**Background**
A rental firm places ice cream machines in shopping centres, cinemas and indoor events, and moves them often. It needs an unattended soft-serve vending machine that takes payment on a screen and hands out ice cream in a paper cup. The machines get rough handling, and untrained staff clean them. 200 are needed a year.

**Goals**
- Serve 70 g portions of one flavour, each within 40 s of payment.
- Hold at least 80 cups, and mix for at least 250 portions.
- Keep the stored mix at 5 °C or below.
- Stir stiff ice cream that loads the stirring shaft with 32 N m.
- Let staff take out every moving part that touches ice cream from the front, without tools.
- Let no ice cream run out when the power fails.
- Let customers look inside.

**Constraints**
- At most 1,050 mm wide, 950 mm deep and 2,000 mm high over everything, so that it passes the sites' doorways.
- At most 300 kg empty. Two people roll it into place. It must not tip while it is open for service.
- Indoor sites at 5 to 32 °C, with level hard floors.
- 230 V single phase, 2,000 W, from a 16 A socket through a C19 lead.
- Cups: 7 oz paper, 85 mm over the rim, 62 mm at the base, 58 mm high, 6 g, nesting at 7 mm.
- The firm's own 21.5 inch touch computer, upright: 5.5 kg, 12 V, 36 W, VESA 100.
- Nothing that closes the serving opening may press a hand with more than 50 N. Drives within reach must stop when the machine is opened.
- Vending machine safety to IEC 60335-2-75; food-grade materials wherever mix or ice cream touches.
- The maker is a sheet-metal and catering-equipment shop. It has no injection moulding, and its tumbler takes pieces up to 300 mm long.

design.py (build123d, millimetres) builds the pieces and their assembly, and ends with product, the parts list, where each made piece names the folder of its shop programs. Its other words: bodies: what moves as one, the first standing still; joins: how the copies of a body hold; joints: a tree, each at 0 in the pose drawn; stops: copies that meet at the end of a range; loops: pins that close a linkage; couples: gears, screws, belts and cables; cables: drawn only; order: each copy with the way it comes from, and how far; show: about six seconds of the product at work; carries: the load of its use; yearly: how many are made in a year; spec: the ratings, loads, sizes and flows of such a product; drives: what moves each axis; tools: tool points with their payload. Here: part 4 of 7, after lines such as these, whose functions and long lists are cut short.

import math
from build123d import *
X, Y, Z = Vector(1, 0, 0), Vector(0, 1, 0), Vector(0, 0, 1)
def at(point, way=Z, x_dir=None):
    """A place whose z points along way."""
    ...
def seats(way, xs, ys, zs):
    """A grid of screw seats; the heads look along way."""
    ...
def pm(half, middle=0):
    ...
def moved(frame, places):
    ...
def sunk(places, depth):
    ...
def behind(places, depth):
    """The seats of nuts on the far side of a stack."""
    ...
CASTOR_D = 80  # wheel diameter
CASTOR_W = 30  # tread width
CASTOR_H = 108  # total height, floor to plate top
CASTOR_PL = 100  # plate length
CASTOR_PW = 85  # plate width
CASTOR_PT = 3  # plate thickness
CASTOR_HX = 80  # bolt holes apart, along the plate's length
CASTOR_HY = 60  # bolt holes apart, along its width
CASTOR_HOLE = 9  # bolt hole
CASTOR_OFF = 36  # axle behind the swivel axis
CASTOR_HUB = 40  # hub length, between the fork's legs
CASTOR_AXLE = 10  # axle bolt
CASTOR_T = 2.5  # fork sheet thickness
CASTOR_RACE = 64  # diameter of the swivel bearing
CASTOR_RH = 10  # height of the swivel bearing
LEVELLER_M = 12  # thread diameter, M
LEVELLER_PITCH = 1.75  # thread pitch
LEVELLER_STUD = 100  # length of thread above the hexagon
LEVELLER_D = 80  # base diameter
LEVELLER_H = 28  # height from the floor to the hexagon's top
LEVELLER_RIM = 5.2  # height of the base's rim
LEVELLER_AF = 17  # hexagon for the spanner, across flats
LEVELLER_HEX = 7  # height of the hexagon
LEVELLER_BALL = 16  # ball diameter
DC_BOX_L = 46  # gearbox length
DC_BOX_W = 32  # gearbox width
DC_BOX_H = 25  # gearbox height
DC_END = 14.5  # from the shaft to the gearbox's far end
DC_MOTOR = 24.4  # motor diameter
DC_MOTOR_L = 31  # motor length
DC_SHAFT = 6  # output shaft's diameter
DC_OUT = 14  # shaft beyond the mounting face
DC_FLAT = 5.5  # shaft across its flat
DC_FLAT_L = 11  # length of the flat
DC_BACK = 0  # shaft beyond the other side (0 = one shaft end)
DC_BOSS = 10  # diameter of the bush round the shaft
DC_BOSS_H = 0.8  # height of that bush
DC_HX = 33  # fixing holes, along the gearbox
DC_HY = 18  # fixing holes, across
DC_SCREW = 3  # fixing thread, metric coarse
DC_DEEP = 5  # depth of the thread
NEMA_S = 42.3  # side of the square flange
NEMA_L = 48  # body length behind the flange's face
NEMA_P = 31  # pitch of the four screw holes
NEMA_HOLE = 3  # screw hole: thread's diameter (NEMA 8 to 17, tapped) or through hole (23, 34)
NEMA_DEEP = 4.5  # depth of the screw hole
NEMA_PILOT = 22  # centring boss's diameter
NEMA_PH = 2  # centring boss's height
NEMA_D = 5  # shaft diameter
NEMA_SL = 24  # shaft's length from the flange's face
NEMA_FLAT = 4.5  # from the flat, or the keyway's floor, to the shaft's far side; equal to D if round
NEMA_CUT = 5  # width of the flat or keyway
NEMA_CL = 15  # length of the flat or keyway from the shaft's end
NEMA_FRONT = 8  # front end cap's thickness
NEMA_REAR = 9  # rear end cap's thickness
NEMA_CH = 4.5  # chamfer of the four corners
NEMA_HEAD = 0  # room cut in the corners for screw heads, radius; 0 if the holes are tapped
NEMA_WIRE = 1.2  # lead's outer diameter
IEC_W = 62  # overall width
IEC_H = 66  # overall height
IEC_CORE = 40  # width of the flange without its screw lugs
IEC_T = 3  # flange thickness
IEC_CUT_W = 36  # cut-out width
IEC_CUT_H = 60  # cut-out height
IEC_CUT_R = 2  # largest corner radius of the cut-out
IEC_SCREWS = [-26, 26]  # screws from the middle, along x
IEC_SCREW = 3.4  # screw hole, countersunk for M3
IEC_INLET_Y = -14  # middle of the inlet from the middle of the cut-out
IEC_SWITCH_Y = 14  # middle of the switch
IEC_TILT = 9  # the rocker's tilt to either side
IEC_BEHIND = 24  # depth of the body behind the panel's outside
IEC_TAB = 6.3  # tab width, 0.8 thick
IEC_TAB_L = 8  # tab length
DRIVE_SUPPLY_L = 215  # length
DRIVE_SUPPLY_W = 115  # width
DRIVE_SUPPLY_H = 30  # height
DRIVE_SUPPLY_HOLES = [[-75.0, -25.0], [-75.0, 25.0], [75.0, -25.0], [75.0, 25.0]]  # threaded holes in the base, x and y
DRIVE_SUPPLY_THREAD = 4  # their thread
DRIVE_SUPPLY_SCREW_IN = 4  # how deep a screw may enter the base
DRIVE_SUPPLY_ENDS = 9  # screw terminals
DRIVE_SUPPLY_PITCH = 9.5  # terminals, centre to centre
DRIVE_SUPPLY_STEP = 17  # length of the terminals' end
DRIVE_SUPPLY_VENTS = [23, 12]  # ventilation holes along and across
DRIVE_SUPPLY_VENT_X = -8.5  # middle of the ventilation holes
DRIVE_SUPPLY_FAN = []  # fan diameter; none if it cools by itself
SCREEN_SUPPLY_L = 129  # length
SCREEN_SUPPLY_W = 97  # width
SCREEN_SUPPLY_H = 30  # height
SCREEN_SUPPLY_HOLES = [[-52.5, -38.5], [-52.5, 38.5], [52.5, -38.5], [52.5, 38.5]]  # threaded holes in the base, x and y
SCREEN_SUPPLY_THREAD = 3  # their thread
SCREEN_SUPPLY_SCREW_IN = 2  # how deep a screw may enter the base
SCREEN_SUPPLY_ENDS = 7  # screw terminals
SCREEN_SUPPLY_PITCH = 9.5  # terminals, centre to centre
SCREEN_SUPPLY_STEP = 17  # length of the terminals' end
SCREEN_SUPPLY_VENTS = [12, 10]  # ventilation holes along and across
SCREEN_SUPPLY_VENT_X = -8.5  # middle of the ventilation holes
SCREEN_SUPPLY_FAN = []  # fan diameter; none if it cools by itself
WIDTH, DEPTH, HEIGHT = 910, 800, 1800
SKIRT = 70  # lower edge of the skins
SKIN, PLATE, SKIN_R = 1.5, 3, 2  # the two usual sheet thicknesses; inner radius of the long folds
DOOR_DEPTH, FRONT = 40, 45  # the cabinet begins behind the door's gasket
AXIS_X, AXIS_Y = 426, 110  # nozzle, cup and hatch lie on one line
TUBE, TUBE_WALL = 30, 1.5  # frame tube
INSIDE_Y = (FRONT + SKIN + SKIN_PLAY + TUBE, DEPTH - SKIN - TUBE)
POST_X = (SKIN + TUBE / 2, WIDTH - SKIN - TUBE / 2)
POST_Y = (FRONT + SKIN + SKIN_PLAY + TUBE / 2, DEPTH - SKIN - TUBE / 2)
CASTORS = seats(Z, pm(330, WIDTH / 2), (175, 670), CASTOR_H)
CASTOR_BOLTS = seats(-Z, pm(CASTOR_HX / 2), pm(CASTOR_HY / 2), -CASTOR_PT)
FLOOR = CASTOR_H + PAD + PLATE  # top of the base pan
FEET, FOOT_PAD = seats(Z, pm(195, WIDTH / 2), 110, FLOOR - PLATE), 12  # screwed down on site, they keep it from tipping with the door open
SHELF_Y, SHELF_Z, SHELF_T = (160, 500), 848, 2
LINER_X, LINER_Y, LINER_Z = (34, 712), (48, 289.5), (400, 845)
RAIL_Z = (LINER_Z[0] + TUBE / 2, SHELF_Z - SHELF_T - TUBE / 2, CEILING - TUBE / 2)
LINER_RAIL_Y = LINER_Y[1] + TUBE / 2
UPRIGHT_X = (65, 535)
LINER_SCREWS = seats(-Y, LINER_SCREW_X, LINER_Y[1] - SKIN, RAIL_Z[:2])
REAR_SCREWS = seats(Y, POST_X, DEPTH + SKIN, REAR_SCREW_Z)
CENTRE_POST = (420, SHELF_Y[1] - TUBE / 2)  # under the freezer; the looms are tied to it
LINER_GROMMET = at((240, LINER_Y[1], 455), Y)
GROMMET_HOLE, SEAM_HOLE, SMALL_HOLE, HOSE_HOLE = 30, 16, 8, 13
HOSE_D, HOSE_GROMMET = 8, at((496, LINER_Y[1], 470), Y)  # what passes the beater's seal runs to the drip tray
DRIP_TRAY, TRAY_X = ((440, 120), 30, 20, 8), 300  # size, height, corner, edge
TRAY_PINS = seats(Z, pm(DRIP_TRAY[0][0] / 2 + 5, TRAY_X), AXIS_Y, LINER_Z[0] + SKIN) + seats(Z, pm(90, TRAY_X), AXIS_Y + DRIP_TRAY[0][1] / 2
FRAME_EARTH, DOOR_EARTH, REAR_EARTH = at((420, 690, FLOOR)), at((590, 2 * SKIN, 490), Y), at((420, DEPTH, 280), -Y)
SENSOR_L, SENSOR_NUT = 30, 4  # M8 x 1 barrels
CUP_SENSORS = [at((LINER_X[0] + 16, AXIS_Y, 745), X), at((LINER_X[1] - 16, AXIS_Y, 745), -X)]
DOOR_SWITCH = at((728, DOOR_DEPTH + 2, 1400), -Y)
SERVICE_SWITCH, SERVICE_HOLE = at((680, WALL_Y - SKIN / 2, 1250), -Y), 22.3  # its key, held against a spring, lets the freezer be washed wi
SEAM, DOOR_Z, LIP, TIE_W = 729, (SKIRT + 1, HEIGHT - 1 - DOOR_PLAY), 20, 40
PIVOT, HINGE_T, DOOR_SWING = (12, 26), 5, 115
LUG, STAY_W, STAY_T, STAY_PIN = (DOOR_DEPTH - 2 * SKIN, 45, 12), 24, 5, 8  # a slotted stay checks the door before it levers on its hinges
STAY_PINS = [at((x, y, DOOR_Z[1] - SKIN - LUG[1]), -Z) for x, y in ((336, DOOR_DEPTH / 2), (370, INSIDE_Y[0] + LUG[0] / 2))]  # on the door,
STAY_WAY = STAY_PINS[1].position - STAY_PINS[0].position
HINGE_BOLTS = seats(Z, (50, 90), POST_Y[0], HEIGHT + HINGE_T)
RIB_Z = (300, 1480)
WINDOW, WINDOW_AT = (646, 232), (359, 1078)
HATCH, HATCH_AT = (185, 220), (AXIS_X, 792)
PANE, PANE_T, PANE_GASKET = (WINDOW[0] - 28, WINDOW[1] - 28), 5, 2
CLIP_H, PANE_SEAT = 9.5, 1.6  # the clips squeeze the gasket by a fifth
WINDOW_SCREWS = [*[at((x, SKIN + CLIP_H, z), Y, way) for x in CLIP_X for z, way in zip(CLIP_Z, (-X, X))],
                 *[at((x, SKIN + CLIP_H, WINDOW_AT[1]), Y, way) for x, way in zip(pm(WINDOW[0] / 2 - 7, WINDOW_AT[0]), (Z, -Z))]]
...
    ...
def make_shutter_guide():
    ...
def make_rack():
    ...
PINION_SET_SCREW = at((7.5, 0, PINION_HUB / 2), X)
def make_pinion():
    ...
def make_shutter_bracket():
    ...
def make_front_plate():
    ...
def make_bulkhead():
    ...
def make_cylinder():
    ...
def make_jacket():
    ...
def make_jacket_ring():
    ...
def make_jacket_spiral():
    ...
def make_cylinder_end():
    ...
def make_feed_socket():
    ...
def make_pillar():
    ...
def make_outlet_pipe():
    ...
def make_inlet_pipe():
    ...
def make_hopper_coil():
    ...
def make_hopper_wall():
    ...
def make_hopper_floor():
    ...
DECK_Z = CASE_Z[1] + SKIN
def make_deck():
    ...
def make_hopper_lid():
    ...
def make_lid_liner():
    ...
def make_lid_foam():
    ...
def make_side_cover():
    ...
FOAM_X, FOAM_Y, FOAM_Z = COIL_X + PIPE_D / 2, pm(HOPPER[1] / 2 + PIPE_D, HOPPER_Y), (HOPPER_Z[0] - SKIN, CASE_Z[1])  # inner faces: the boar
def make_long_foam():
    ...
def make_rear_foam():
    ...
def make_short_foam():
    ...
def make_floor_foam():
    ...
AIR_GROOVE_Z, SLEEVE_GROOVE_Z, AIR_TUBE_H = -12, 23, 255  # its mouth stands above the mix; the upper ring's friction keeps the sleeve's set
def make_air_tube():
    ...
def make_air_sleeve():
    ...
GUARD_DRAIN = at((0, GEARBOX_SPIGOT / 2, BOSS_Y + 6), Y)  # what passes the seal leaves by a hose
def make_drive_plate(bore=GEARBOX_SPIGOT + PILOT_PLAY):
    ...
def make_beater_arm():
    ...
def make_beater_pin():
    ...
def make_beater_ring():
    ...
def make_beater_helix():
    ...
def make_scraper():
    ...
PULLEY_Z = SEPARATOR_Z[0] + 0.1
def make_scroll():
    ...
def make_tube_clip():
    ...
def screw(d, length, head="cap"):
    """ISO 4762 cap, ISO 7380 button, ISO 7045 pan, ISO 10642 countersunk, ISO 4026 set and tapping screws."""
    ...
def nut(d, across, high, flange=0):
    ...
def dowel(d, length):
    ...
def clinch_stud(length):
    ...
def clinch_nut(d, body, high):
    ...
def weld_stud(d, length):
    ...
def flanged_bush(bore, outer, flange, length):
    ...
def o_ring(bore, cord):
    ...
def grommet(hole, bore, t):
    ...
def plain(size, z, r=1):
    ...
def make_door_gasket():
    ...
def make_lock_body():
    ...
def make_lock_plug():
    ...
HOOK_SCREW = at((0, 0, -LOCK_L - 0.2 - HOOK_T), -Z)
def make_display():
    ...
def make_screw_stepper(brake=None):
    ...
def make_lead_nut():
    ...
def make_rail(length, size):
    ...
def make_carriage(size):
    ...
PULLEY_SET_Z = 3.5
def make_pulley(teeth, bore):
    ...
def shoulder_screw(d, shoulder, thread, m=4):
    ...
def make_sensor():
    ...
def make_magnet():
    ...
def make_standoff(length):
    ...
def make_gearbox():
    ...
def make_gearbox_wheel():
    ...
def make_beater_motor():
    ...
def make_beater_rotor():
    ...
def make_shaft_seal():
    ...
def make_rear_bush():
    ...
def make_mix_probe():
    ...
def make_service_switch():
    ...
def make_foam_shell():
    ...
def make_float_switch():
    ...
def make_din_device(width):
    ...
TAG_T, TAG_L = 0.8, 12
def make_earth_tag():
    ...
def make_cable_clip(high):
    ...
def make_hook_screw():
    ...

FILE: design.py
def make_castor_plate():
    with BuildPart() as plate:
        with Locations((0, 0, -CASTOR_PT / 2)):
            Box(CASTOR_PL, CASTOR_PW, CASTOR_PT)
        fillet(plate.edges().filter_by(Axis.Z), 2.5 * CASTOR_PT)
        with GridLocations(CASTOR_HX, CASTOR_HY, 2, 2):
            Hole(CASTOR_HOLE / 2)
        with Locations((0, 0, -CASTOR_PT)):  # upper ball race
            Cone(0.36 * CASTOR_RACE, 0.46 * CASTOR_RACE, 0.45 * CASTOR_RH, rotation=(180, 0, 0), align=(Align.CENTER, Align.CENTER, Align.MIN))
        floor = CASTOR_PT + CASTOR_RH + CASTOR_T
        with Locations((0, 0, -floor / 2 - 0.2)):  # king pin, riveted under the fork
            Cylinder(CASTOR_AXLE / 2 + 1, floor + 0.4 - CASTOR_PT)
        with Locations((0, 0, -floor - 0.2)):
            Cone(0.8 * CASTOR_AXLE + 1, 0.6 * CASTOR_AXLE, 0.3 * CASTOR_AXLE, rotation=(180, 0, 0), align=(Align.CENTER, Align.CENTER, Align.MIN))
        Cylinder(0.8 * CASTOR_AXLE, CASTOR_PT, mode=Mode.SUBTRACT)  # the pin's head lies sunk in the plate
    return plate.part


def make_castor_fork():
    top, axle = -CASTOR_PT - CASTOR_RH, CASTOR_D / 2 - CASTOR_H
    with BuildPart() as fork:
        with BuildSketch(Plane.YZ):  # bent sheet: a crown and two legs
            with Locations((0, top - CASTOR_H)):
                RectangleRounded(CASTOR_HUB + 2 * CASTOR_T, 2 * CASTOR_H, 2.5 * CASTOR_T)
                RectangleRounded(CASTOR_HUB, 2 * CASTOR_H - 2 * CASTOR_T, 1.5 * CASTOR_T, mode=Mode.SUBTRACT)
        extrude(amount=2 * CASTOR_D, both=True)
        with BuildSketch(Plane.XZ):  # outline from the side
            with Locations((-CASTOR_OFF, axle)):
                Circle(1.3 * CASTOR_AXLE)
            with Locations((0, top - CASTOR_RH / 2)):
                Rectangle(CASTOR_RACE, CASTOR_RH)
            with Locations((-CASTOR_OFF - 0.2 * CASTOR_D, axle + 0.49 * CASTOR_D + 6)):
                Circle(5)
            make_hull()
        extrude(amount=CASTOR_D, both=True, mode=Mode.INTERSECT)
        with Locations((-CASTOR_RACE / 2 - CASTOR_D, 0, top)):  # the crown is open above the pedal
            Box(2 * CASTOR_D, CASTOR_HUB, 6 * CASTOR_T, mode=Mode.SUBTRACT)
        with Locations((0, 0, top)):  # lower ball race
            Cone(CASTOR_RACE / 2, 0.46 * CASTOR_RACE, 0.5 * CASTOR_RH, align=(Align.CENTER, Align.CENTER, Align.MIN))
        with Locations((0, 0, top)):
            Cylinder(CASTOR_AXLE / 2 + 1.1, 3 * CASTOR_RH, mode=Mode.SUBTRACT)
        with Locations(Location((-CASTOR_OFF, 0, axle), (90, 0, 0))):
            Cylinder(CASTOR_AXLE / 2, CASTOR_HUB + 2 * CASTOR_T + 1.6 * CASTOR_AXLE)
        for side in (-1, 1):  # bolt head and nut
            with BuildSketch(Plane((-CASTOR_OFF, side * (CASTOR_HUB / 2 + CASTOR_T), axle), (1, 0, 0), (0, side, 0))):
                RegularPolygon(0.8 * CASTOR_AXLE, 6, major_radius=False)
            extrude(amount=0.65 * CASTOR_AXLE)
        with Locations(Location((-CASTOR_OFF - 0.2 * CASTOR_D, 0, axle + 0.49 * CASTOR_D + 6), (90, 0, 0))):
            Cylinder(2.5, CASTOR_HUB + 2 * CASTOR_T + 2)  # the pedal's rivet
    return fork.part


def make_castor_wheel():
    with BuildPart() as wheel:
        with Locations(Location((-CASTOR_OFF, 0, CASTOR_D / 2 - CASTOR_H), (90, 0, 0))):
            Cylinder(CASTOR_D / 2, CASTOR_W)
        fillet(wheel.edges().filter_by(GeomType.CIRCLE), 0.16 * CASTOR_W)
        for side in (-1, 1):
            with Locations(Location((-CASTOR_OFF, side * CASTOR_W / 2, CASTOR_D / 2 - CASTOR_H), (90, 0, 0))):
                Cylinder(0.38 * CASTOR_D, 0.06 * CASTOR_W, mode=Mode.SUBTRACT)  # the rim lies in from the tread
                Cylinder(0.33 * CASTOR_D, 0.6 * CASTOR_W, mode=Mode.SUBTRACT)
        with Locations(Location((-CASTOR_OFF, 0, CASTOR_D / 2 - CASTOR_H), (90, 0, 0))):
            Cylinder(0.9 * CASTOR_AXLE + 2, CASTOR_HUB - 0.4)
            Cylinder(CASTOR_AXLE / 2 + 0.1, 2 * CASTOR_HUB, mode=Mode.SUBTRACT)
    return wheel.part


def make_castor_pedal():
    x, z = -CASTOR_OFF - 0.2 * CASTOR_D, 0.99 * CASTOR_D - CASTOR_H + 6  # its rivet in the fork
    tip = -CASTOR_OFF - CASTOR_D / 2 - 22.7
    with BuildPart() as pedal:
        with BuildSketch(Plane.XZ):
            with Locations((x, z)):
                Circle(4)
            with Locations((x - 0.18 * CASTOR_D, z - 2)):
                Circle(1.3)
            make_hull()
        extrude(amount=CASTOR_HUB / 2 - 0.4, both=True)
        with BuildSketch(Plane.XZ):  # tread plate for the foot
            with Locations((x - 0.18 * CASTOR_D, z - 2), (tip, z - 0.1 * CASTOR_D)):
                Circle(1.3)
            make_hull()
        extrude(amount=CASTOR_HUB / 2 - 0.4, both=True)
        with Locations(Location((x, 0, z), (90, 0, 0))):
            Cylinder(2.6, 2 * CASTOR_HUB, mode=Mode.SUBTRACT)
    return pedal.part


def make_leveller_stud():
    ball = 3 + LEVELLER_BALL / 2 - LEVELLER_H
    with BuildPart() as stud:
        Cylinder(LEVELLER_M / 2, LEVELLER_STUD, align=(Align.CENTER, Align.CENTER, Align.MIN))
        chamfer(stud.edges().sort_by(Axis.Z)[-1], LEVELLER_PITCH * 0.6)
        with BuildSketch():
            RegularPolygon(LEVELLER_AF / 2, 6, major_radius=False)
        extrude(amount=-LEVELLER_HEX)
        with Locations((0, 0, ball)):
            Sphere(LEVELLER_BALL / 2)
            Cylinder(LEVELLER_BALL * 0.29, -LEVELLER_HEX - ball, align=(Align.CENTER, Align.CENTER, Align.MIN))
    return stud.part


def make_leveller_base():
    floor = -LEVELLER_H
    ball = floor + 3 + LEVELLER_BALL / 2
    top = ball + LEVELLER_BALL * 0.24  # the socket closes over the ball and holds it
    with BuildPart() as base:
        with BuildSketch(Plane.XZ):
            with BuildLine():
                Polyline((0, floor), (LEVELLER_D / 2, floor), (LEVELLER_D / 2, floor + LEVELLER_RIM), (LEVELLER_BALL * 0.85, top - LEVELLER_BALL * 0.2), (LEVELLER_BALL * 0.72, top), (0, top), close=True)
            make_face()
        revolve(axis=Axis.Z)
        fillet(base.edges().filter_by(GeomType.CIRCLE).group_by(SortBy.RADIUS)[-1].sort_by(Axis.Z)[-1], LEVELLER_RIM * 0.4)
        with Locations((0, 0, ball)):
            Sphere(LEVELLER_BALL / 2 + 0.1, mode=Mode.SUBTRACT)
    return base.part


def make_dc_gearbox():
    mid = DC_END - DC_BOX_L / 2
    with BuildPart() as gearbox:
        with Locations((mid, 0, -DC_BOX_H / 2)):
            Box(DC_BOX_L, DC_BOX_W, DC_BOX_H)
        fillet(gearbox.edges().filter_by(Axis.Z), 3)
        with BuildSketch(Plane.XY.offset(-2)):
            with Locations((mid, 0)):
                RectangleRounded(DC_BOX_L, DC_BOX_W, 3)
                RectangleRounded(DC_BOX_L - 0.8, DC_BOX_W - 0.8, 2.6, mode=Mode.SUBTRACT)
        extrude(amount=-0.4, mode=Mode.SUBTRACT)  # the joint under the cover plate
        with Locations((0, 0, DC_BOSS_H / 2)):
            Cylinder(DC_BOSS / 2, DC_BOSS_H)
        with Locations((0, 0, -DC_BOX_H / 2)):
            Cylinder(DC_SHAFT / 2 + 0.05, 2 * DC_BOX_H, mode=Mode.SUBTRACT)
        with Locations(*[(mid + x * DC_HX / 2, y * DC_HY / 2, -DC_DEEP / 2) for x in (-1, 1) for y in (-1, 1)]):
            Cylinder(DC_SCREW / 2, DC_DEEP, mode=Mode.SUBTRACT)
    return gearbox.part


def make_dc_motor():
    back = DC_END - DC_BOX_L - DC_MOTOR_L
    with BuildPart() as motor:
        with Locations(Location((back + DC_MOTOR_L / 2, 0, -DC_BOX_H / 2), (0, 90, 0))):
            Cylinder(DC_MOTOR / 2, DC_MOTOR_L)
        fillet(motor.faces().sort_by(Axis.X)[0].edges(), 1.5)
        with Locations(Location((back - 1.2, 0, -DC_BOX_H / 2), (0, 90, 0))):
            Cylinder(DC_MOTOR * 0.2, 2.4)  # the rear bearing
    return motor.part


def make_dc_tags():
    back = DC_END - DC_BOX_L - DC_MOTOR_L
    with BuildPart() as tags:
        with Locations((back - 4, DC_MOTOR * 0.33, -DC_BOX_H / 2), (back - 4, -DC_MOTOR * 0.33, -DC_BOX_H / 2)):
            Box(8, 0.5, 2.8)
            Cylinder(0.6, 3, rotation=(90, 0, 0), mode=Mode.SUBTRACT)
    return tags.part


def make_dc_shaft():
    with BuildPart() as shaft:
        with Locations((0, 0, (DC_OUT - DC_BOX_H - DC_BACK) / 2)):
            Cylinder(DC_SHAFT / 2, DC_OUT + DC_BOX_H + DC_BACK)
        chamfer(shaft.edges().filter_by(GeomType.CIRCLE), 0.4)
        with Locations((DC_FLAT, 0, DC_OUT - DC_FLAT_L / 2)):
            Box(DC_SHAFT, DC_SHAFT, DC_FLAT_L, mode=Mode.SUBTRACT)
        if DC_BACK:
            with Locations((DC_FLAT, 0, DC_FLAT_L / 2 - DC_BOX_H - DC_BACK)):
                Box(DC_SHAFT, DC_SHAFT, DC_FLAT_L, mode=Mode.SUBTRACT)
    return shaft.part


def nema_helper(top, tall):
    """A length of the body behind the flange, with room for the screw heads."""
    with BuildPart() as block:
        with Locations((0, 0, top - tall / 2)):
            Box(NEMA_S, NEMA_S, tall)
        chamfer(block.edges().filter_by(Axis.Z), NEMA_CH)
        if NEMA_HEAD:
            for a in (45, 135, 225, 315):
                with Locations(Location((0, 0, 0), (0, 0, a)) * Location((NEMA_P * 0.7071, 0, top - tall / 2))):
                    Cylinder(NEMA_HEAD, tall, mode=Mode.SUBTRACT)
                    Box(NEMA_S, 2 * NEMA_HEAD, tall, align=(Align.MIN, Align.CENTER, Align.CENTER), mode=Mode.SUBTRACT)
    return block.part


def make_nema_caps():
    with BuildPart() as caps:
        with Locations((0, 0, -NEMA_FRONT / 2)):
            Box(NEMA_S, NEMA_S, NEMA_FRONT)
        chamfer(caps.edges().filter_by(Axis.Z), NEMA_CH)
        with Locations((0, 0, NEMA_PH / 2)):
            Cylinder(NEMA_PILOT / 2, NEMA_PH)
        with Locations((0, 0, NEMA_PH)):
            Hole(NEMA_D / 2 + 0.1, NEMA_PH + NEMA_FRONT - 1)
            CounterBoreHole(NEMA_D / 2 + 0.1, NEMA_D * 0.9, 0.6, NEMA_PH + 1)  # shallow recess in front of the bearing
        with Locations(*[(x, y, 0) for x in (-NEMA_P / 2, NEMA_P / 2) for y in (-NEMA_P / 2, NEMA_P / 2)]):
            Hole(NEMA_HOLE / 2, NEMA_DEEP)
        add(nema_helper(NEMA_REAR - NEMA_L, NEMA_REAR))
        with Locations((0, -NEMA_S / 2, NEMA_REAR * 0.6 - NEMA_L)):
            Box(4 * NEMA_WIRE + 1.5, 4, NEMA_WIRE + 1.5, mode=Mode.SUBTRACT)  # where the leads come out
        if not NEMA_HEAD:
            with Locations(*[(x, y, -NEMA_L + 0.6) for x in (-NEMA_P / 2, NEMA_P / 2) for y in (-NEMA_P / 2, NEMA_P / 2)]):
                Cylinder((NEMA_S - NEMA_P) / 4, 1.2, mode=Mode.SUBTRACT)  # the case screws' heads lie in these
    return caps.part


def make_nema_stator():
    return nema_helper(-NEMA_FRONT, NEMA_L - NEMA_FRONT - NEMA_REAR)


def make_nema_shaft():
    low = 1.2 - NEMA_FRONT
    with BuildPart() as shaft:
        with Locations((0, 0, (NEMA_SL + low) / 2)):
            Cylinder(NEMA_D / 2, NEMA_SL - low)
        chamfer(shaft.edges().group_by(Axis.Z)[-1], 0.06 * NEMA_D)
        if NEMA_FLAT < NEMA_D:
            with Locations((0, NEMA_FLAT - NEMA_D / 2, NEMA_SL - NEMA_CL / 2)):
                Box(NEMA_CUT, NEMA_D, NEMA_CL, align=(Align.CENTER, Align.MIN, Align.CENTER), mode=Mode.SUBTRACT)
    return shaft.part


def make_nema_leads():
    with BuildPart() as leads:
        with Locations(*[Location((k * NEMA_WIRE * 1.05, -NEMA_S / 2 - 5, NEMA_REAR * 0.6 - NEMA_L), (90, 0, 0)) for k in (-1.5, -0.5, 0.5, 1.5)]):
            Cylinder(NEMA_WIRE / 2, 14)
    return leads.part


def make_iec_inlet():
    floor = IEC_T - 19.5  # the pins stand on it
    with BuildPart() as inlet:
        with BuildSketch():
            RectangleRounded(IEC_CORE, IEC_H, 2)
            for x in IEC_SCREWS:
                with Locations((x, 0)):
                    Circle(IEC_W / 2 - abs(x))
            make_hull()
        extrude(amount=IEC_T)
        with BuildSketch():
            RectangleRounded(IEC_CUT_W - 0.4, IEC_CUT_H - 0.4, IEC_CUT_R + 0.3)
        extrude(amount=-IEC_BEHIND)
        with BuildSketch(Plane.XY.offset(IEC_T)):
            with Locations((0, IEC_INLET_Y)):
                RectangleRounded(29, 21, 3.5)
        extrude(amount=floor - IEC_T, mode=Mode.SUBTRACT)
        with Locations((-6.5, IEC_INLET_Y - 4, floor - 0.5), (6.5, IEC_INLET_Y - 4, floor - 0.5), (0, IEC_INLET_Y + 4, floor - 0.5)):
            Box(5, 2, 17.5, align=(Align.CENTER, Align.CENTER, Align.MIN))
        with Locations((-6.5, IEC_INLET_Y - 4, -IEC_BEHIND), (6.5, IEC_INLET_Y - 4, -IEC_BEHIND), (0, IEC_INLET_Y + 4, -IEC_BEHIND), *[(x, IEC_SWITCH_Y + y, -IEC_BEHIND) for x in (-4, 4) for y in (-4.5, 4.5)]):
            Box(0.8, IEC_TAB, 2 * IEC_TAB_L)
        with Locations((0, IEC_SWITCH_Y, IEC_T)):
            Box(19.2, 13, 18, mode=Mode.SUBTRACT)  # the rocker's well
        for x in IEC_SCREWS:
            with Locations((x, 0, IEC_T)):
                CounterSinkHole(IEC_SCREW / 2, 3.2)
    return inlet.part


def make_iec_rocker():
    with BuildPart() as rocker:
        with BuildSketch(Plane.XZ):
            Polygon((-8.8, 3.2), (0, 1.8), (8.8, 3.2), (8.2, -3), (-8.2, -3), align=None)
        extrude(amount=6.3, both=True)
    return rocker.part.moved(Location((0, IEC_SWITCH_Y, IEC_T - 1), (0, -IEC_TILT, 0)))


def make_drive_supply_supply():
    edge = DRIVE_SUPPLY_L / 2 - DRIVE_SUPPLY_STEP  # the cover ends here, the terminals begin
    side = -DRIVE_SUPPLY_W / 2 + 3 + DRIVE_SUPPLY_ENDS * DRIVE_SUPPLY_PITCH / 2  # middle of the terminals
    low = Align.CENTER, Align.CENTER, Align.MIN
    with BuildPart() as supply:
        with Locations((-DRIVE_SUPPLY_STEP / 2, 0, 0)):
            Box(DRIVE_SUPPLY_L - DRIVE_SUPPLY_STEP, DRIVE_SUPPLY_W, DRIVE_SUPPLY_H, align=low)
        Box(DRIVE_SUPPLY_L, DRIVE_SUPPLY_W, 1.5, align=low)
        with Locations((edge + DRIVE_SUPPLY_STEP / 2 - 1, side, 0)):
            Box(DRIVE_SUPPLY_STEP - 2, DRIVE_SUPPLY_ENDS * DRIVE_SUPPLY_PITCH + 1.5, DRIVE_SUPPLY_H - 13, align=low)
        with Locations(*[(edge + DRIVE_SUPPLY_STEP / 2 - 1, side + (k - DRIVE_SUPPLY_ENDS / 2) * DRIVE_SUPPLY_PITCH, 0) for k in range(DRIVE_SUPPLY_ENDS + 1)]):
            Box(DRIVE_SUPPLY_STEP - 2, 1.5, DRIVE_SUPPLY_H - 5, align=low)
        with Locations(*[(edge + DRIVE_SUPPLY_STEP / 2, side + (k + 0.5 - DRIVE_SUPPLY_ENDS / 2) * DRIVE_SUPPLY_PITCH, DRIVE_SUPPLY_H - 13) for k in range(DRIVE_SUPPLY_ENDS)]):
            Cylinder(DRIVE_SUPPLY_PITCH * 0.35, 2.5, align=low)  # terminal screws
        with Locations(*[(edge + DRIVE_SUPPLY_STEP / 2, side + (k + 0.5 - DRIVE_SUPPLY_ENDS / 2) * DRIVE_SUPPLY_PITCH, DRIVE_SUPPLY_H - 10.5) for k in range(DRIVE_SUPPLY_ENDS)]):
            Box(DRIVE_SUPPLY_PITCH * 0.6, 1, 1.6, mode=Mode.SUBTRACT)
        with Locations(Location((edge, DRIVE_SUPPLY_W / 2 - 5, DRIVE_SUPPLY_H / 2), (0, 90, 0))):
            Cylinder(2.5, 4, align=low)  # trims the output voltage
        with Locations((DRIVE_SUPPLY_VENT_X, 0, DRIVE_SUPPLY_H)):
            with GridLocations(8, 8, *DRIVE_SUPPLY_VENTS):
                Cylinder(2.5, 2, mode=Mode.SUBTRACT)
        for fan in DRIVE_SUPPLY_FAN:
            with BuildSketch(Plane.XY.offset(DRIVE_SUPPLY_H)):
                with Locations((-DRIVE_SUPPLY_L / 2 + fan / 2 + 8, 0)):
                    for r in (1, 0.78, 0.56):
                        Circle(r * fan / 2)
                        Circle(r * fan / 2 - 4, mode=Mode.SUBTRACT)
                    Rectangle(fan, 3, mode=Mode.SUBTRACT)
                    Rectangle(3, fan, mode=Mode.SUBTRACT)
            extrude(amount=-1, mode=Mode.SUBTRACT)
        with Locations(*[(x, y, 0) for x, y in DRIVE_SUPPLY_HOLES]):
            Cylinder(DRIVE_SUPPLY_THREAD / 2, DRIVE_SUPPLY_SCREW_IN, align=low, mode=Mode.SUBTRACT)
    return supply.part


def make_screen_supply_supply():
    edge = SCREEN_SUPPLY_L / 2 - SCREEN_SUPPLY_STEP  # the cover ends here, the terminals begin
    side = -SCREEN_SUPPLY_W / 2 + 3 + SCREEN_SUPPLY_ENDS * SCREEN_SUPPLY_PITCH / 2  # middle of the terminals
    low = Align.CENTER, Align.CENTER, Align.MIN
    with BuildPart() as supply:
        with Locations((-SCREEN_SUPPLY_STEP / 2, 0, 0)):
            Box(SCREEN_SUPPLY_L - SCREEN_SUPPLY_STEP, SCREEN_SUPPLY_W, SCREEN_SUPPLY_H, align=low)
        Box(SCREEN_SUPPLY_L, SCREEN_SUPPLY_W, 1.5, align=low)
        with Locations((edge + SCREEN_SUPPLY_STEP / 2 - 1, side, 0)):
            Box(SCREEN_SUPPLY_STEP - 2, SCREEN_SUPPLY_ENDS * SCREEN_SUPPLY_PITCH + 1.5, SCREEN_SUPPLY_H - 13, align=low)
        with Locations(*[(edge + SCREEN_SUPPLY_STEP / 2 - 1, side + (k - SCREEN_SUPPLY_ENDS / 2) * SCREEN_SUPPLY_PITCH, 0) for k in range(SCREEN_SUPPLY_ENDS + 1)]):
            Box(SCREEN_SUPPLY_STEP - 2, 1.5, SCREEN_SUPPLY_H - 5, align=low)
        with Locations(*[(edge + SCREEN_SUPPLY_STEP / 2, side + (k + 0.5 - SCREEN_SUPPLY_ENDS / 2) * SCREEN_SUPPLY_PITCH, SCREEN_SUPPLY_H - 13) for k in range(SCREEN_SUPPLY_ENDS)]):
            Cylinder(SCREEN_SUPPLY_PITCH * 0.35, 2.5, align=low)  # terminal screws
        with Locations(*[(edge + SCREEN_SUPPLY_STEP / 2, side + (k + 0.5 - SCREEN_SUPPLY_ENDS / 2) * SCREEN_SUPPLY_PITCH, SCREEN_SUPPLY_H - 10.5) for k in range(SCREEN_SUPPLY_ENDS)]):
            Box(SCREEN_SUPPLY_PITCH * 0.6, 1, 1.6, mode=Mode.SUBTRACT)
        with Locations(Location((edge, SCREEN_SUPPLY_W / 2 - 5, SCREEN_SUPPLY_H / 2), (0, 90, 0))):
            Cylinder(2.5, 4, align=low)  # trims the output voltage
        with Locations((SCREEN_SUPPLY_VENT_X, 0, SCREEN_SUPPLY_H)):
            with GridLocations(8, 8, *SCREEN_SUPPLY_VENTS):
                Cylinder(2.5, 2, mode=Mode.SUBTRACT)
        for fan in SCREEN_SUPPLY_FAN:
            with BuildSketch(Plane.XY.offset(SCREEN_SUPPLY_H)):
                with Locations((-SCREEN_SUPPLY_L / 2 + fan / 2 + 8, 0)):
                    for r in (1, 0.78, 0.56):
                        Circle(r * fan / 2)
                        Circle(r * fan / 2 - 4, mode=Mode.SUBTRACT)
                    Rectangle(fan, 3, mode=Mode.SUBTRACT)
                    Rectangle(3, fan, mode=Mode.SUBTRACT)
            extrude(amount=-1, mode=Mode.SUBTRACT)
        with Locations(*[(x, y, 0) for x, y in SCREEN_SUPPLY_HOLES]):
            Cylinder(SCREEN_SUPPLY_THREAD / 2, SCREEN_SUPPLY_SCREW_IN, align=low, mode=Mode.SUBTRACT)
    return supply.part


# ---- Places that are worked out
ALONG_Y, STANDING = Rot(0, 0, 90), Rot(0, -90, 0)
SEATED = 0.08  # formed plastic is not quite flat
CASTOR_AXLE_AT = at((-CASTOR_OFF, 0, CASTOR_D / 2 - CASTOR_H), -Y)
LIFT_CARRIAGE = LIFT_RAIL * Pos(BLOCK_H / 2 - LIFT_RAIL.position.Z, 0, 0)
VALVE_CARRIAGE = VALVE_RAIL * Pos(VALVE_BLOCK_Z - VALVE_RAIL.position.Z, 0, 0)
PINION_AT = SHUTTER_MOTOR * Pos(0, 0, 3)
PULLEY_AT = TRANSFER_MOTOR * Pos(0, 0, 7)
SCROLL_PULLEYS = [scroll * Pos(0, 0, PULLEY_Z) for scroll in SCROLLS]
MOTOR_PULLEY = SEPARATOR_MOTOR * Pos(0, 0, PULLEY_Z - SEPARATOR_MOTOR.position.Z)
SCROLL_BELT = [(p.position.X, p.position.Y) for p in (SCROLLS[0], SEPARATOR_MOTOR, *SCROLLS[1:])]
IDLER_SPACER = BEAM_Y - BELT_Y - 4.25

PISTON_AT = Pos(0, PISTON_Y, PISTON_FLOOR)
WORM_AT = GEARBOX_AT * Pos(WORM_X, GEARBOX_L / 2, 0)
SHUTTER_AT = Pos(AXIS_X, SHUTTER_Y[0], SHUTTER_Z[0])
DRIP_TRAY_AT = at((TRAY_X, AXIS_Y, LINER_Z[0] + SKIN + DRIP_TRAY[1] + SEATED), -Z)
DRAIN_AT, LID_AT = FREEZER * BEATER * GUARD_DRAIN, FREEZER * Pos(0, HOPPER_Y, DECK_Z + SEATED)
EARTH_STUDS = [*moved(BOX_AT, BOX_EARTHS), FRAME_EARTH, DOOR_EARTH, REAR_EARTH, FREEZER * FREEZER_EARTH]
TAG_WAYS = [(90,), (-90, 0), (-90, 90), (90,), (90,), (180,)]  # where each stud's wires leave
EARTH_TAGS = [stud * Pos(0, 0, i * TAG_T) * Rot(0, 0, angle) for stud, angles in zip(EARTH_STUDS, TAG_WAYS) for i, angle in enumerate(angles)]
FRAME_SLEEVES = sunk(HINGE_BOLTS, HINGE_T + SKIN) + sunk(moved(CARRIER, BEAM_BOLTS), BAR + SKIN)
BEATER_ARMS = [pin * Pos(0, 0, z) for pin in BEATER_PINS for z in pm((PIN_L - BEATER_RING_T) / 2)]
SCRAPERS = [pin * Rot(0, 0, SCRAPER_LEAN) for pin in BEATER_PINS]
CAPILLARY_CAPS = seats(Y, INLET_X, STUB_Y, 0) + [at(HOPPER_COIL[0], Y)]
STAY_AT = at(STAY_PINS[0].position - Z * 0.95, -Z, STAY_WAY)
RIGHT_JAW_AT = Pos(JAW_X, JAW_Y, JAW_Z)
WINDOW_PLANE = at((WINDOW_AT[0], SKIN, WINDOW_AT[1]), Y)


def set_screw(pulley, tip, length):
    return pulley * at((tip + length, 0, PULLEY_SET_Z), X)


def sensor_nuts(sensor, near, t):
    """Nuts before and behind a sheet that lies near behind the sensor's face."""
    return [sensor * Pos(0, 0, -near), *behind([sensor], near + t)]


LINER_SENSOR_NUTS = [n for sensor in CUP_SENSORS for n in sensor_nuts(sensor, 16 - SKIN, SKIN)]
DOOR_SWITCH_NUTS = sensor_nuts(DOOR_SWITCH, FRONT + 6 - SKIN / 2 - DOOR_SWITCH.position.Y, SKIN)
SHUTTER_SENSOR_NUTS = [n for sensor in [*SHUTTER_SENSORS, HATCH_SWITCH] for n in sensor_nuts(sensor, BRACKET_Y - 1 - sensor.position.Y, 2)]

if __name__ == "__main__":
    front_post, rear_post, side_rail, cross_rail, liner_rail, upright = make_front_post(), make_rear_post(), make_side_rail(), make_cross_rail(), make_liner_rail(), make_upright()
    castor_plate, castor_fork, castor_wheel, castor_pedal = make_castor_plate(), make_castor_fork(), make_castor_wheel(), make_castor_pedal()
    castor_pad, hinge_plate, hinge_boss, door_rib = make_castor_pad(), make_hinge_plate(), make_hinge_boss(), make_door_rib()
    pane_clip, shutter_guide, jacket_ring, pillar, hopper_wall, side_cover = make_pane_clip(), make_shutter_guide(), make_jacket_ring(), make_pillar(), make_hopper_wall(), make_side_cover()
    beater_arm, short_foam, foam_shell, beater_ring, beater_helix, scraper = make_beater_arm(), make_short_foam(), make_foam_shell(), make_beater_ring(), make_beater_helix(), make_scraper()
    scroll, scroll_pulley, tube_clip, spacer = make_scroll(), make_pulley(SCROLL_TEETH, JOURNAL), make_tube_clip(), make_standoff(SEPARATOR_Z[1] - SEPARATOR_Z[0])
    dc_gearbox, dc_motor, dc_tags, dc_shaft, screw_motor, lead_nut = make_dc_gearbox(), make_dc_motor(), make_dc_tags(), make_dc_shaft(), make_screw_stepper(), make_lead_nut()
    cross_rail_15, carriage_15, sensor, din_device = make_rail(CROSS_RAIL_L, RAIL_15), make_carriage(RAIL_15), make_sensor(), make_din_device(DIN_W)
    m3x6, m3x8, m3x12, m3x30, m3x40, m4x10, m4x12, m6x12, m6x20, m8x12, m8x20 = (screw(*size) for size in (
        (3, 6), (3, 8), (3, 12), (3, 30), (3, 40), (4, 10), (4, 12), (6, 12), (6, 20), (8, 12), (8, 20)))
    button_3, button_4, button_5, button_6, pan_3, pan_3_short = screw(3, 6, "button"), screw(4, 6, "button"), screw(5, 10, "button"), screw(6, 10, "button"), screw(3, 5, "pan"), screw(3, 3, "pan")
    st29x6, st29x9, st29x13, st29x19, st42x9, st42x16 = (screw(*size, "tapping") for size in ((2.9, 6.5), (2.9, 9.5), (2.9, 13), (2.9, 19), (4.2, 9.5), (4.2, 16)))
    sunk_3, sunk_3x8, sunk_4, set_3x4, set_3x5, set_3x8 = screw(3, 6, "sunk"), screw(3, 8, "sunk"), screw(4, 10, "sunk"), screw(3, 4, "set"), screw(3, 5, "set"), screw(3, 8, "set")
    nut_3, nut_10, nut_12, sensor_nut, flange_nut = nut(3, 5.5, 2.4), nut(10, 14, 5), nut(12, 18, 10.8), nut(8, 13, SENSOR_NUT), nut(4, 7, 4.5, 10)
    hinge_pin, hinge_bush, stop_pin, beater_pin = dowel(8, 20), flanged_bush(8, 10, 15, 10), dowel(STOP_D, STOP_L), make_beater_pin()
    frame_sleeve, foot_pad, foot_stud, foot_base, air_seal, stay_lug = make_frame_sleeve(), make_foot_pad(), make_leveller_stud(), make_leveller_base(), make_air_seal(), make_stay_lug()
    clinch_5, clinch_6, earth_tag, floor_seal = clinch_nut(5, 8.7, 2), clinch_nut(6, 11, 4), make_earth_tag(), ring(18, 10.2, 1.5)
    capillary_cap = turned([(1.3, 0), (PIPE_D / 2 + 0.05, 0), (PIPE_D / 2 + 0.05, -8), (5.75, -8), (5.75, 2), (1.3, 2)])
    guide_stud, bracket_stud, buffer_stud, keypad_stud, head_stud = clinch_stud(16), clinch_stud(10), clinch_stud(8), weld_stud(3, 12), weld_stud(8, 35)
    hand_nut, buffer = turned([(4, 0), (8, 0), (8, 10.4), (16, 10.4), (16, 18.4), (4, 18.4)]), turned([(2, 0), (5, 0), (5, 10), (0, 10), (0, 7), (2, 7)])
    lock_body, lock_plug, lock_hook, board_standoff = make_lock_body(), make_lock_plug(), make_lock_hook(), ring(4.2, 3, STANDOFF_H)
    loom_clip, loop_clip = make_cable_clip(LOOM_H), make_cable_clip(LOOP_H)
    thin_grommet, plate_grommet, small_grommet = grommet(GROMMET_HOLE, 24, SKIN), grommet(GROMMET_HOLE, 24, PLATE), grommet(SMALL_HOLE, 5, SKIN)

    assembly = Compound(children=[
        # Cabinet
        Pos() * make_base_pan(),  # Base pan-1
        *[place * castor_pad for place in CASTORS],  # Castor pad
        *[place * castor_plate for place in CASTORS],  # Castor plate
        *[place * castor_fork for place in CASTORS],  # Castor fork
        *[place * castor_wheel for place in CASTORS],  # Castor wheel
        *[place * castor_pedal for place in CASTORS],  # Castor pedal
        *[place * bolt * m8x12 for place in CASTORS for bolt in CASTOR_BOLTS],  # Castor bolt
        *[place * foot_pad for place in FEET],  # Foot pad
        *[place * foot_stud for place in sunk(FEET, FLOOR - PLATE - LEVELLER_H)],  # Foot stud
        *[place * foot_base for place in sunk(FEET, FLOOR - PLATE - LEVELLER_H)],  # Foot base
        *[place * nut_12 for place in behind(FEET, FOOT_PAD)],  # Foot nut
        *[Pos(x, POST_Y[0], POST_Z) * STANDING * front_post for x in POST_X],  # Front post
        *[Pos(x, POST_Y[1], POST_Z) * STANDING * rear_post for x in POST_X],  # Rear post
        *[Pos(x, sum(INSIDE_Y) / 2, z) * ALONG_Y * side_rail for z in RAIL_Z for x in POST_X],  # Side rail
        *[Pos(WIDTH / 2, y, z) * cross_rail for y, z in ((POST_Y[0], RAIL_Z[0] - TUBE), (SHELF_Y[1] - TUBE / 2, RAIL_Z[1]), (POST_Y[1], RAIL_Z[2]))],  # Cross rail
        Pos(WIDTH / 2, POST_Y[0], RAIL_Z[2]) * make_head_rail(),  # Head rail-1
        *[Pos(WIDTH / 2, LINER_RAIL_Y, z) * liner_rail for z in RAIL_Z[:2]],  # Liner rail
        *[Pos(x, LINER_RAIL_Y, UPRIGHT_Z) * STANDING * upright for x in UPRIGHT_X],  # Upright
        Pos(*CENTRE_POST, FLOOR + CENTRE_L / 2) * STANDING * make_centre_post(),  # Centre post-1
        *[place * frame_sleeve for place in FRAME_SLEEVES],  # Frame sleeve
        Pos() * make_air_hood(),  # Air hood-1
        *[Pos(x, 0, 0) * air_seal for x in (HOOD_X[0], UNIT_AT.position.X + COIL_HALF)],  # Air seal
        Pos() * make_shelf(),  # Shelf-1
        Pos() * make_magazine_wall(),  # Magazine wall-1
        Pos() * make_chamber_wall(),  # Chamber wall-1
        Pos() * make_left_side(),  # Left side-1
        Pos() * make_right_side(),  # Right side-1
        Pos() * make_roof(),  # Roof-1
        Pos() * make_rear_panel(),  # Rear panel-1
        *[place * st42x16 for place in REAR_SCREWS],  # Rear screw
        Pos() * make_liner(),  # Liner-1
        *[place * st42x9 for place in LINER_SCREWS],  # Liner screw
        *[place * plate_grommet for place in moved(FREEZER, PLATE_GROMMETS)],  # Plate grommet
        *[place * small_grommet for place in (WALL_GROMMET, FREEZER * LAMP_GROMMET)],  # Small grommet
        DOOR_PASS * grommet(SEAM_HOLE, 12, 2 * SKIN),  # Seam grommet-1
        *[place * thin_grommet for place in [LINER_GROMMET, *moved(BOX_AT, BOX_GROMMETS), SCREEN_AT * SCREEN_CABLE, HOOD_GROMMET]],  # Grommet
        *[place * loom_clip for place in LOOM_CLIPS],  # Loom clip
        *[place * loop_clip for place in LOOP_CLIPS],  # Loop clip
        *[place * sensor for place in CUP_SENSORS],  # Cup sensor
        *[place * sensor_nut for place in LINER_SENSOR_NUTS],  # Cup sensor nut
        DOOR_SWITCH * sensor,  # Door switch-1
        *[place * sensor_nut for place in DOOR_SWITCH_NUTS],  # Door switch nut
        DRIP_TRAY_AT * make_drip_tray(),  # Drip tray-1
        *[place * weld_stud(8, 20) for place in TRAY_PINS],  # Tray pin
        HOSE_GROMMET * grommet(HOSE_HOLE, HOSE_D + 0.5, SKIN),  # Hose grommet-1
        SERVICE_SWITCH * make_service_switch(),  # Service switch-1
        behind([SERVICE_SWITCH], SKIN)[0] * nut(22, 26, 5),  # Service switch nut-1
        *[place * weld_stud(KEEPER_D, 12) for place in KEEPERS],  # Lock keeper
        *[Pos(*PIVOT, z) * hinge_plate for z in (SKIRT - HINGE_T, HEIGHT)],  # Hinge plate
        *[Pos(*PIVOT, z) * hinge_pin for z in (SKIRT - HINGE_T, HEIGHT + HINGE_T - 20)],  # Hinge pin
        *[place * m6x20 for place in HINGE_BOLTS],  # Hinge bolt
        *[place * stay_lug for place in STAY_PINS],  # Stay lug
        STAY_AT * make_door_stay(),  # Door stay-1
        *[place * shoulder_screw(STAY_PIN, 6, 9, 6) for place in STAY_PINS],  # Stay screw
        # Door
        Pos() * make_door_panel(),  # Door panel-1
        Pos() * make_door_strip(),  # Door strip-1
        *[Pos(0, 0, z) * make_door_tie() for z in (DOOR_Z[0], DOOR_Z[1] - TIE_W)],  # Door tie
        *[Pos(320, SKIN, z) * door_rib for z in RIB_Z],  # Door rib
        Pos() * make_strip_back(),  # Strip back-1
        Pos() * make_head_guard(),  # Head guard-1
        *[place * flange_nut for place in sunk(APRON_STUDS, -SKIN)],  # Guard nut
        *[place * hinge_boss for place in behind(PIVOT_ENDS, SKIN)],  # Hinge boss
        *[place * hinge_bush for place in PIVOT_ENDS],  # Hinge bush
        at((WIDTH / 2, DOOR_DEPTH, sum(DOOR_Z) / 2), Y) * make_door_gasket(),  # Door gasket-1
        at((WINDOW_AT[0], 0, WINDOW_AT[1]), -Y) * make_window_bezel(),  # Window bezel-1
        WINDOW_PLANE * make_pane_gasket(),  # Pane gasket-1
        WINDOW_PLANE * plain(PANE, (PANE_SEAT, PANE_SEAT + PANE_T), 20),  # Pane-1
        *[place * pane_clip for place in WINDOW_SCREWS],  # Pane clip
        *[place * st29x19 for place in WINDOW_SCREWS],  # Window screw
        at((HATCH_AT[0], 0, HATCH_AT[1]), -Y) * make_hatch_bezel(),  # Hatch bezel-1
        *[place * st29x9 for place in HATCH_SCREWS],  # Hatch screw
        SCREEN_AT * make_screen_back(),  # Screen back-1
        SCREEN_AT * make_screen_housing(),  # Screen housing-1
        SCREEN_AT * make_display(),  # Touch computer-1
        SCREEN_AT * plain(PICTURE, (SCREEN_DEPTH - 1, SCREEN_DEPTH)),  # Touch screen-1
        *[SCREEN_AT * place * sunk_4 for place in VESA_SCREWS],  # Display screw
        *[SCREEN_AT * place * button_4 for place in SCREEN_SCREWS],  # Screen screw
        *[place * lock_body for place in LOCKS],  # Lock body
        *[place * lock_plug for place in LOCKS],  # Lock plug
        *[place * nut(19, 22, 3) for place in behind(LOCKS, SKIN)],  # Lock nut
        *[place * Pos(0, 0, HOOK_SCREW.position.Z) * lock_hook for place in LOCKS],  # Lock hook
        *[place * HOOK_SCREW * make_hook_screw() for place in LOCKS],  # Hook screw
        # Shutter
        Pos() * make_hatch_frame(),  # Hatch frame-1
        *[place * guide_stud for place in sunk(GUIDE_STUDS, SKIN)],  # Guide stud
        *[place * bracket_stud for place in sunk(BRACKET_STUDS, SKIN)],  # Bracket stud
        *[place * bracket_stud for place in sunk(APRON_STUDS, SKIN)],  # Guard stud
        *[place * buffer_stud for place in sunk(BUFFERS, SKIN)],  # Buffer stud
        *[place * buffer for place in BUFFERS],  # Buffer
        *[place * shutter_guide for place in GUIDES],  # Shutter guide
        *[place * flange_nut for place in sunk(GUIDE_STUDS, -GUIDE_H) + sunk(BRACKET_STUDS, -2)],  # Stud nut
        SHUTTER_AT * make_shutter(),  # Shutter-1
        SHUTTER_AT * Pos(0, 0, RACK_L) * make_shutter_edge(),  # Shutter edge-1
        RACK_AT * make_rack(),  # Rack-1
        *[RACK_AT * place * st29x13 for place in RACK_SCREWS],  # Rack screw
        Pos() * make_shutter_bracket(),  # Shutter bracket-1
        SHUTTER_MOTOR * dc_gearbox,  # Shutter gearbox-1
        SHUTTER_MOTOR * dc_motor,  # Shutter motor-1
        SHUTTER_MOTOR * dc_tags,  # Shutter motor tags-1
        SHUTTER_MOTOR * dc_shaft,  # Shutter motor shaft-1
        *[SHUTTER_MOTOR * place * m3x6 for place in sunk(WORM_MOTOR_HOLES, -2)],  # Shutter motor screw
        PINION_AT * make_pinion(),  # Pinion-1
        PINION_AT * PINION_SET_SCREW * set_3x5,  # Pinion set screw-1
        *[place * sensor for place in SHUTTER_SENSORS],  # Shutter sensor
        HATCH_SWITCH * sensor,  # Hatch switch-1
        RACK_AT * RACK_MAGNET * Pos(0, 0, -MAGNET[1]) * make_magnet(),  # Hatch magnet-1
        *[place * sensor_nut for place in SHUTTER_SENSOR_NUTS],  # Shutter sensor nut
        # Freezer
        FREEZER * make_front_plate(),  # Front plate-1
        FREEZER * make_bulkhead(),  # Bulkhead-1
        FREEZER * BEATER * make_cylinder(),  # Cylinder-1
        FREEZER * BEATER * make_cylinder_end(),  # Cylinder end-1
        FREEZER * BEATER * Pos(0, 0, JACKET_Y[0]) * make_jacket(),  # Jacket-1
        *[FREEZER * BEATER * Pos(0, 0, y) * jacket_ring for y in (JACKET_Y[0] - RING_T, JACKET_Y[1])],  # Jacket ring
        FREEZER * BEATER * Pos(0, 0, PORT_Y[0] + 12) * make_jacket_spiral(),  # Jacket spiral-1
        FREEZER * Pos(0, FEED_Y, 0) * make_feed_socket(),  # Feed socket-1
        FREEZER * make_inlet_pipe(),  # Inlet pipe-1
        FREEZER * make_outlet_pipe(),  # Outlet pipe-1
        *[FREEZER * place * pillar for place in PILLARS],  # Pillar
        *[FREEZER * place * head_stud for place in HEAD_STUDS],  # Head stud
        *[FREEZER * Rot(0, a, 0) * foam_shell for a in (0, 180)],  # Foam shell
        *[FREEZER * Pos(0, HOPPER_Y, 0) * Rot(0, 0, a) * hopper_wall for a in (0, 180)],  # Hopper wall
        FREEZER * make_hopper_floor(),  # Hopper floor-1
        FREEZER * make_hopper_coil(),  # Hopper coil-1
        FREEZER * make_long_foam(),  # Long foam-1
        FREEZER * make_rear_foam(),  # Rear foam-1
        *[FREEZER * Pos(x, 0, 0) * short_foam for x in (-FOAM_X - WALL_FOAM, FOAM_X)],  # Short foam
        FREEZER * make_floor_foam(),  # Floor foam-1
        *[FREEZER * place * floor_seal for place in (FLOAT_AT, MIX_PROBE)],  # Float seal
        FREEZER * FLOAT_AT * Pos(0, 0, FLOAT_SEAT) * make_float_switch(),  # Float switch-1
        FREEZER * MIX_PROBE * Pos(0, 0, FLOAT_SEAT) * make_mix_probe(),  # Mix probe-1
        *[FREEZER * place * nut_10 for place in behind([FLOAT_AT, MIX_PROBE], SKIN)],  # Float nut
        FREEZER * CYLINDER_PROBE * plain((8, 8), (0, 6)),  # Thermistor-1
        *[FREEZER * Pos(x, 0, 0) * side_cover for x in (-CASE_HALF - SKIN, CASE_HALF)],  # Side cover
        FREEZER * make_deck(),  # Deck-1
        *[FREEZER * place * button_3 for place in COVER_SCREWS + LAPPED_SCREWS],  # Cover screw
        *[FREEZER * place * button_3 for place in FASCIA_SCREWS],  # Fascia screw
        *[FREEZER * place * st42x9 for place in DECK_SCREWS],  # Deck screw
        *[FREEZER * place * button_6 for place in FOOT_SCREWS],  # Freezer screw
        *[FREEZER * place * clinch_6 for place in behind(FOOT_SCREWS, SHELF_T + PLATE)],  # Freezer nut
        FREEZER * Pos(0, FEED_Y, HOPPER_Z[0]) * make_air_tube(),  # Air tube-1
        FREEZER * Pos(0, FEED_Y, HOPPER_Z[0]) * make_air_sleeve(),  # Air sleeve-1
        FREEZER * Pos(0, FEED_Y, HOPPER_Z[0] + AIR_GROOVE_Z) * o_ring(*AIR_RING),  # Air tube ring-1
        FREEZER * Pos(0, FEED_Y, HOPPER_Z[0] + SLEEVE_GROOVE_Z) * o_ring(*SLEEVE_RING),  # Air sleeve ring-1
        LID_AT * make_hopper_lid(),  # Hopper lid-1
        LID_AT * Pos(0, 0, LID_LINER_Z) * make_lid_liner(),  # Lid liner-1
        LID_AT * Pos(0, 0, LID_LINER_Z + LID_LINER_T) * make_lid_foam(),  # Lid foam-1
        # Beater and its drive
        FREEZER * BEATER * make_shaft_seal(),  # Shaft seal-1
        FREEZER * BEATER * Pos(0, 0, BOSS_Y) * make_rear_bush(),  # Rear bush-1
        FREEZER * Pos(0, DRIVE_Y + DRIVE_T, 0) * make_drive_plate(),  # Drive plate-1
        *[FREEZER * place * m8x20 for place in sunk(PILLARS, -PILLAR_L - DRIVE_T)],  # Pillar screw
        FREEZER * GEARBOX_AT * make_gearbox(),  # Gearbox-1
        FREEZER * GEARBOX_AT * BEATER * make_gearbox_wheel(),  # Gearbox wheel-1
        FREEZER * WORM_AT * make_beater_motor(),  # Beater motor-1
        FREEZER * WORM_AT * make_beater_rotor(),  # Beater rotor-1
        *[FREEZER * GEARBOX_AT * place * m8x20 for place in GEARBOX_SCREWS],  # Gearbox screw
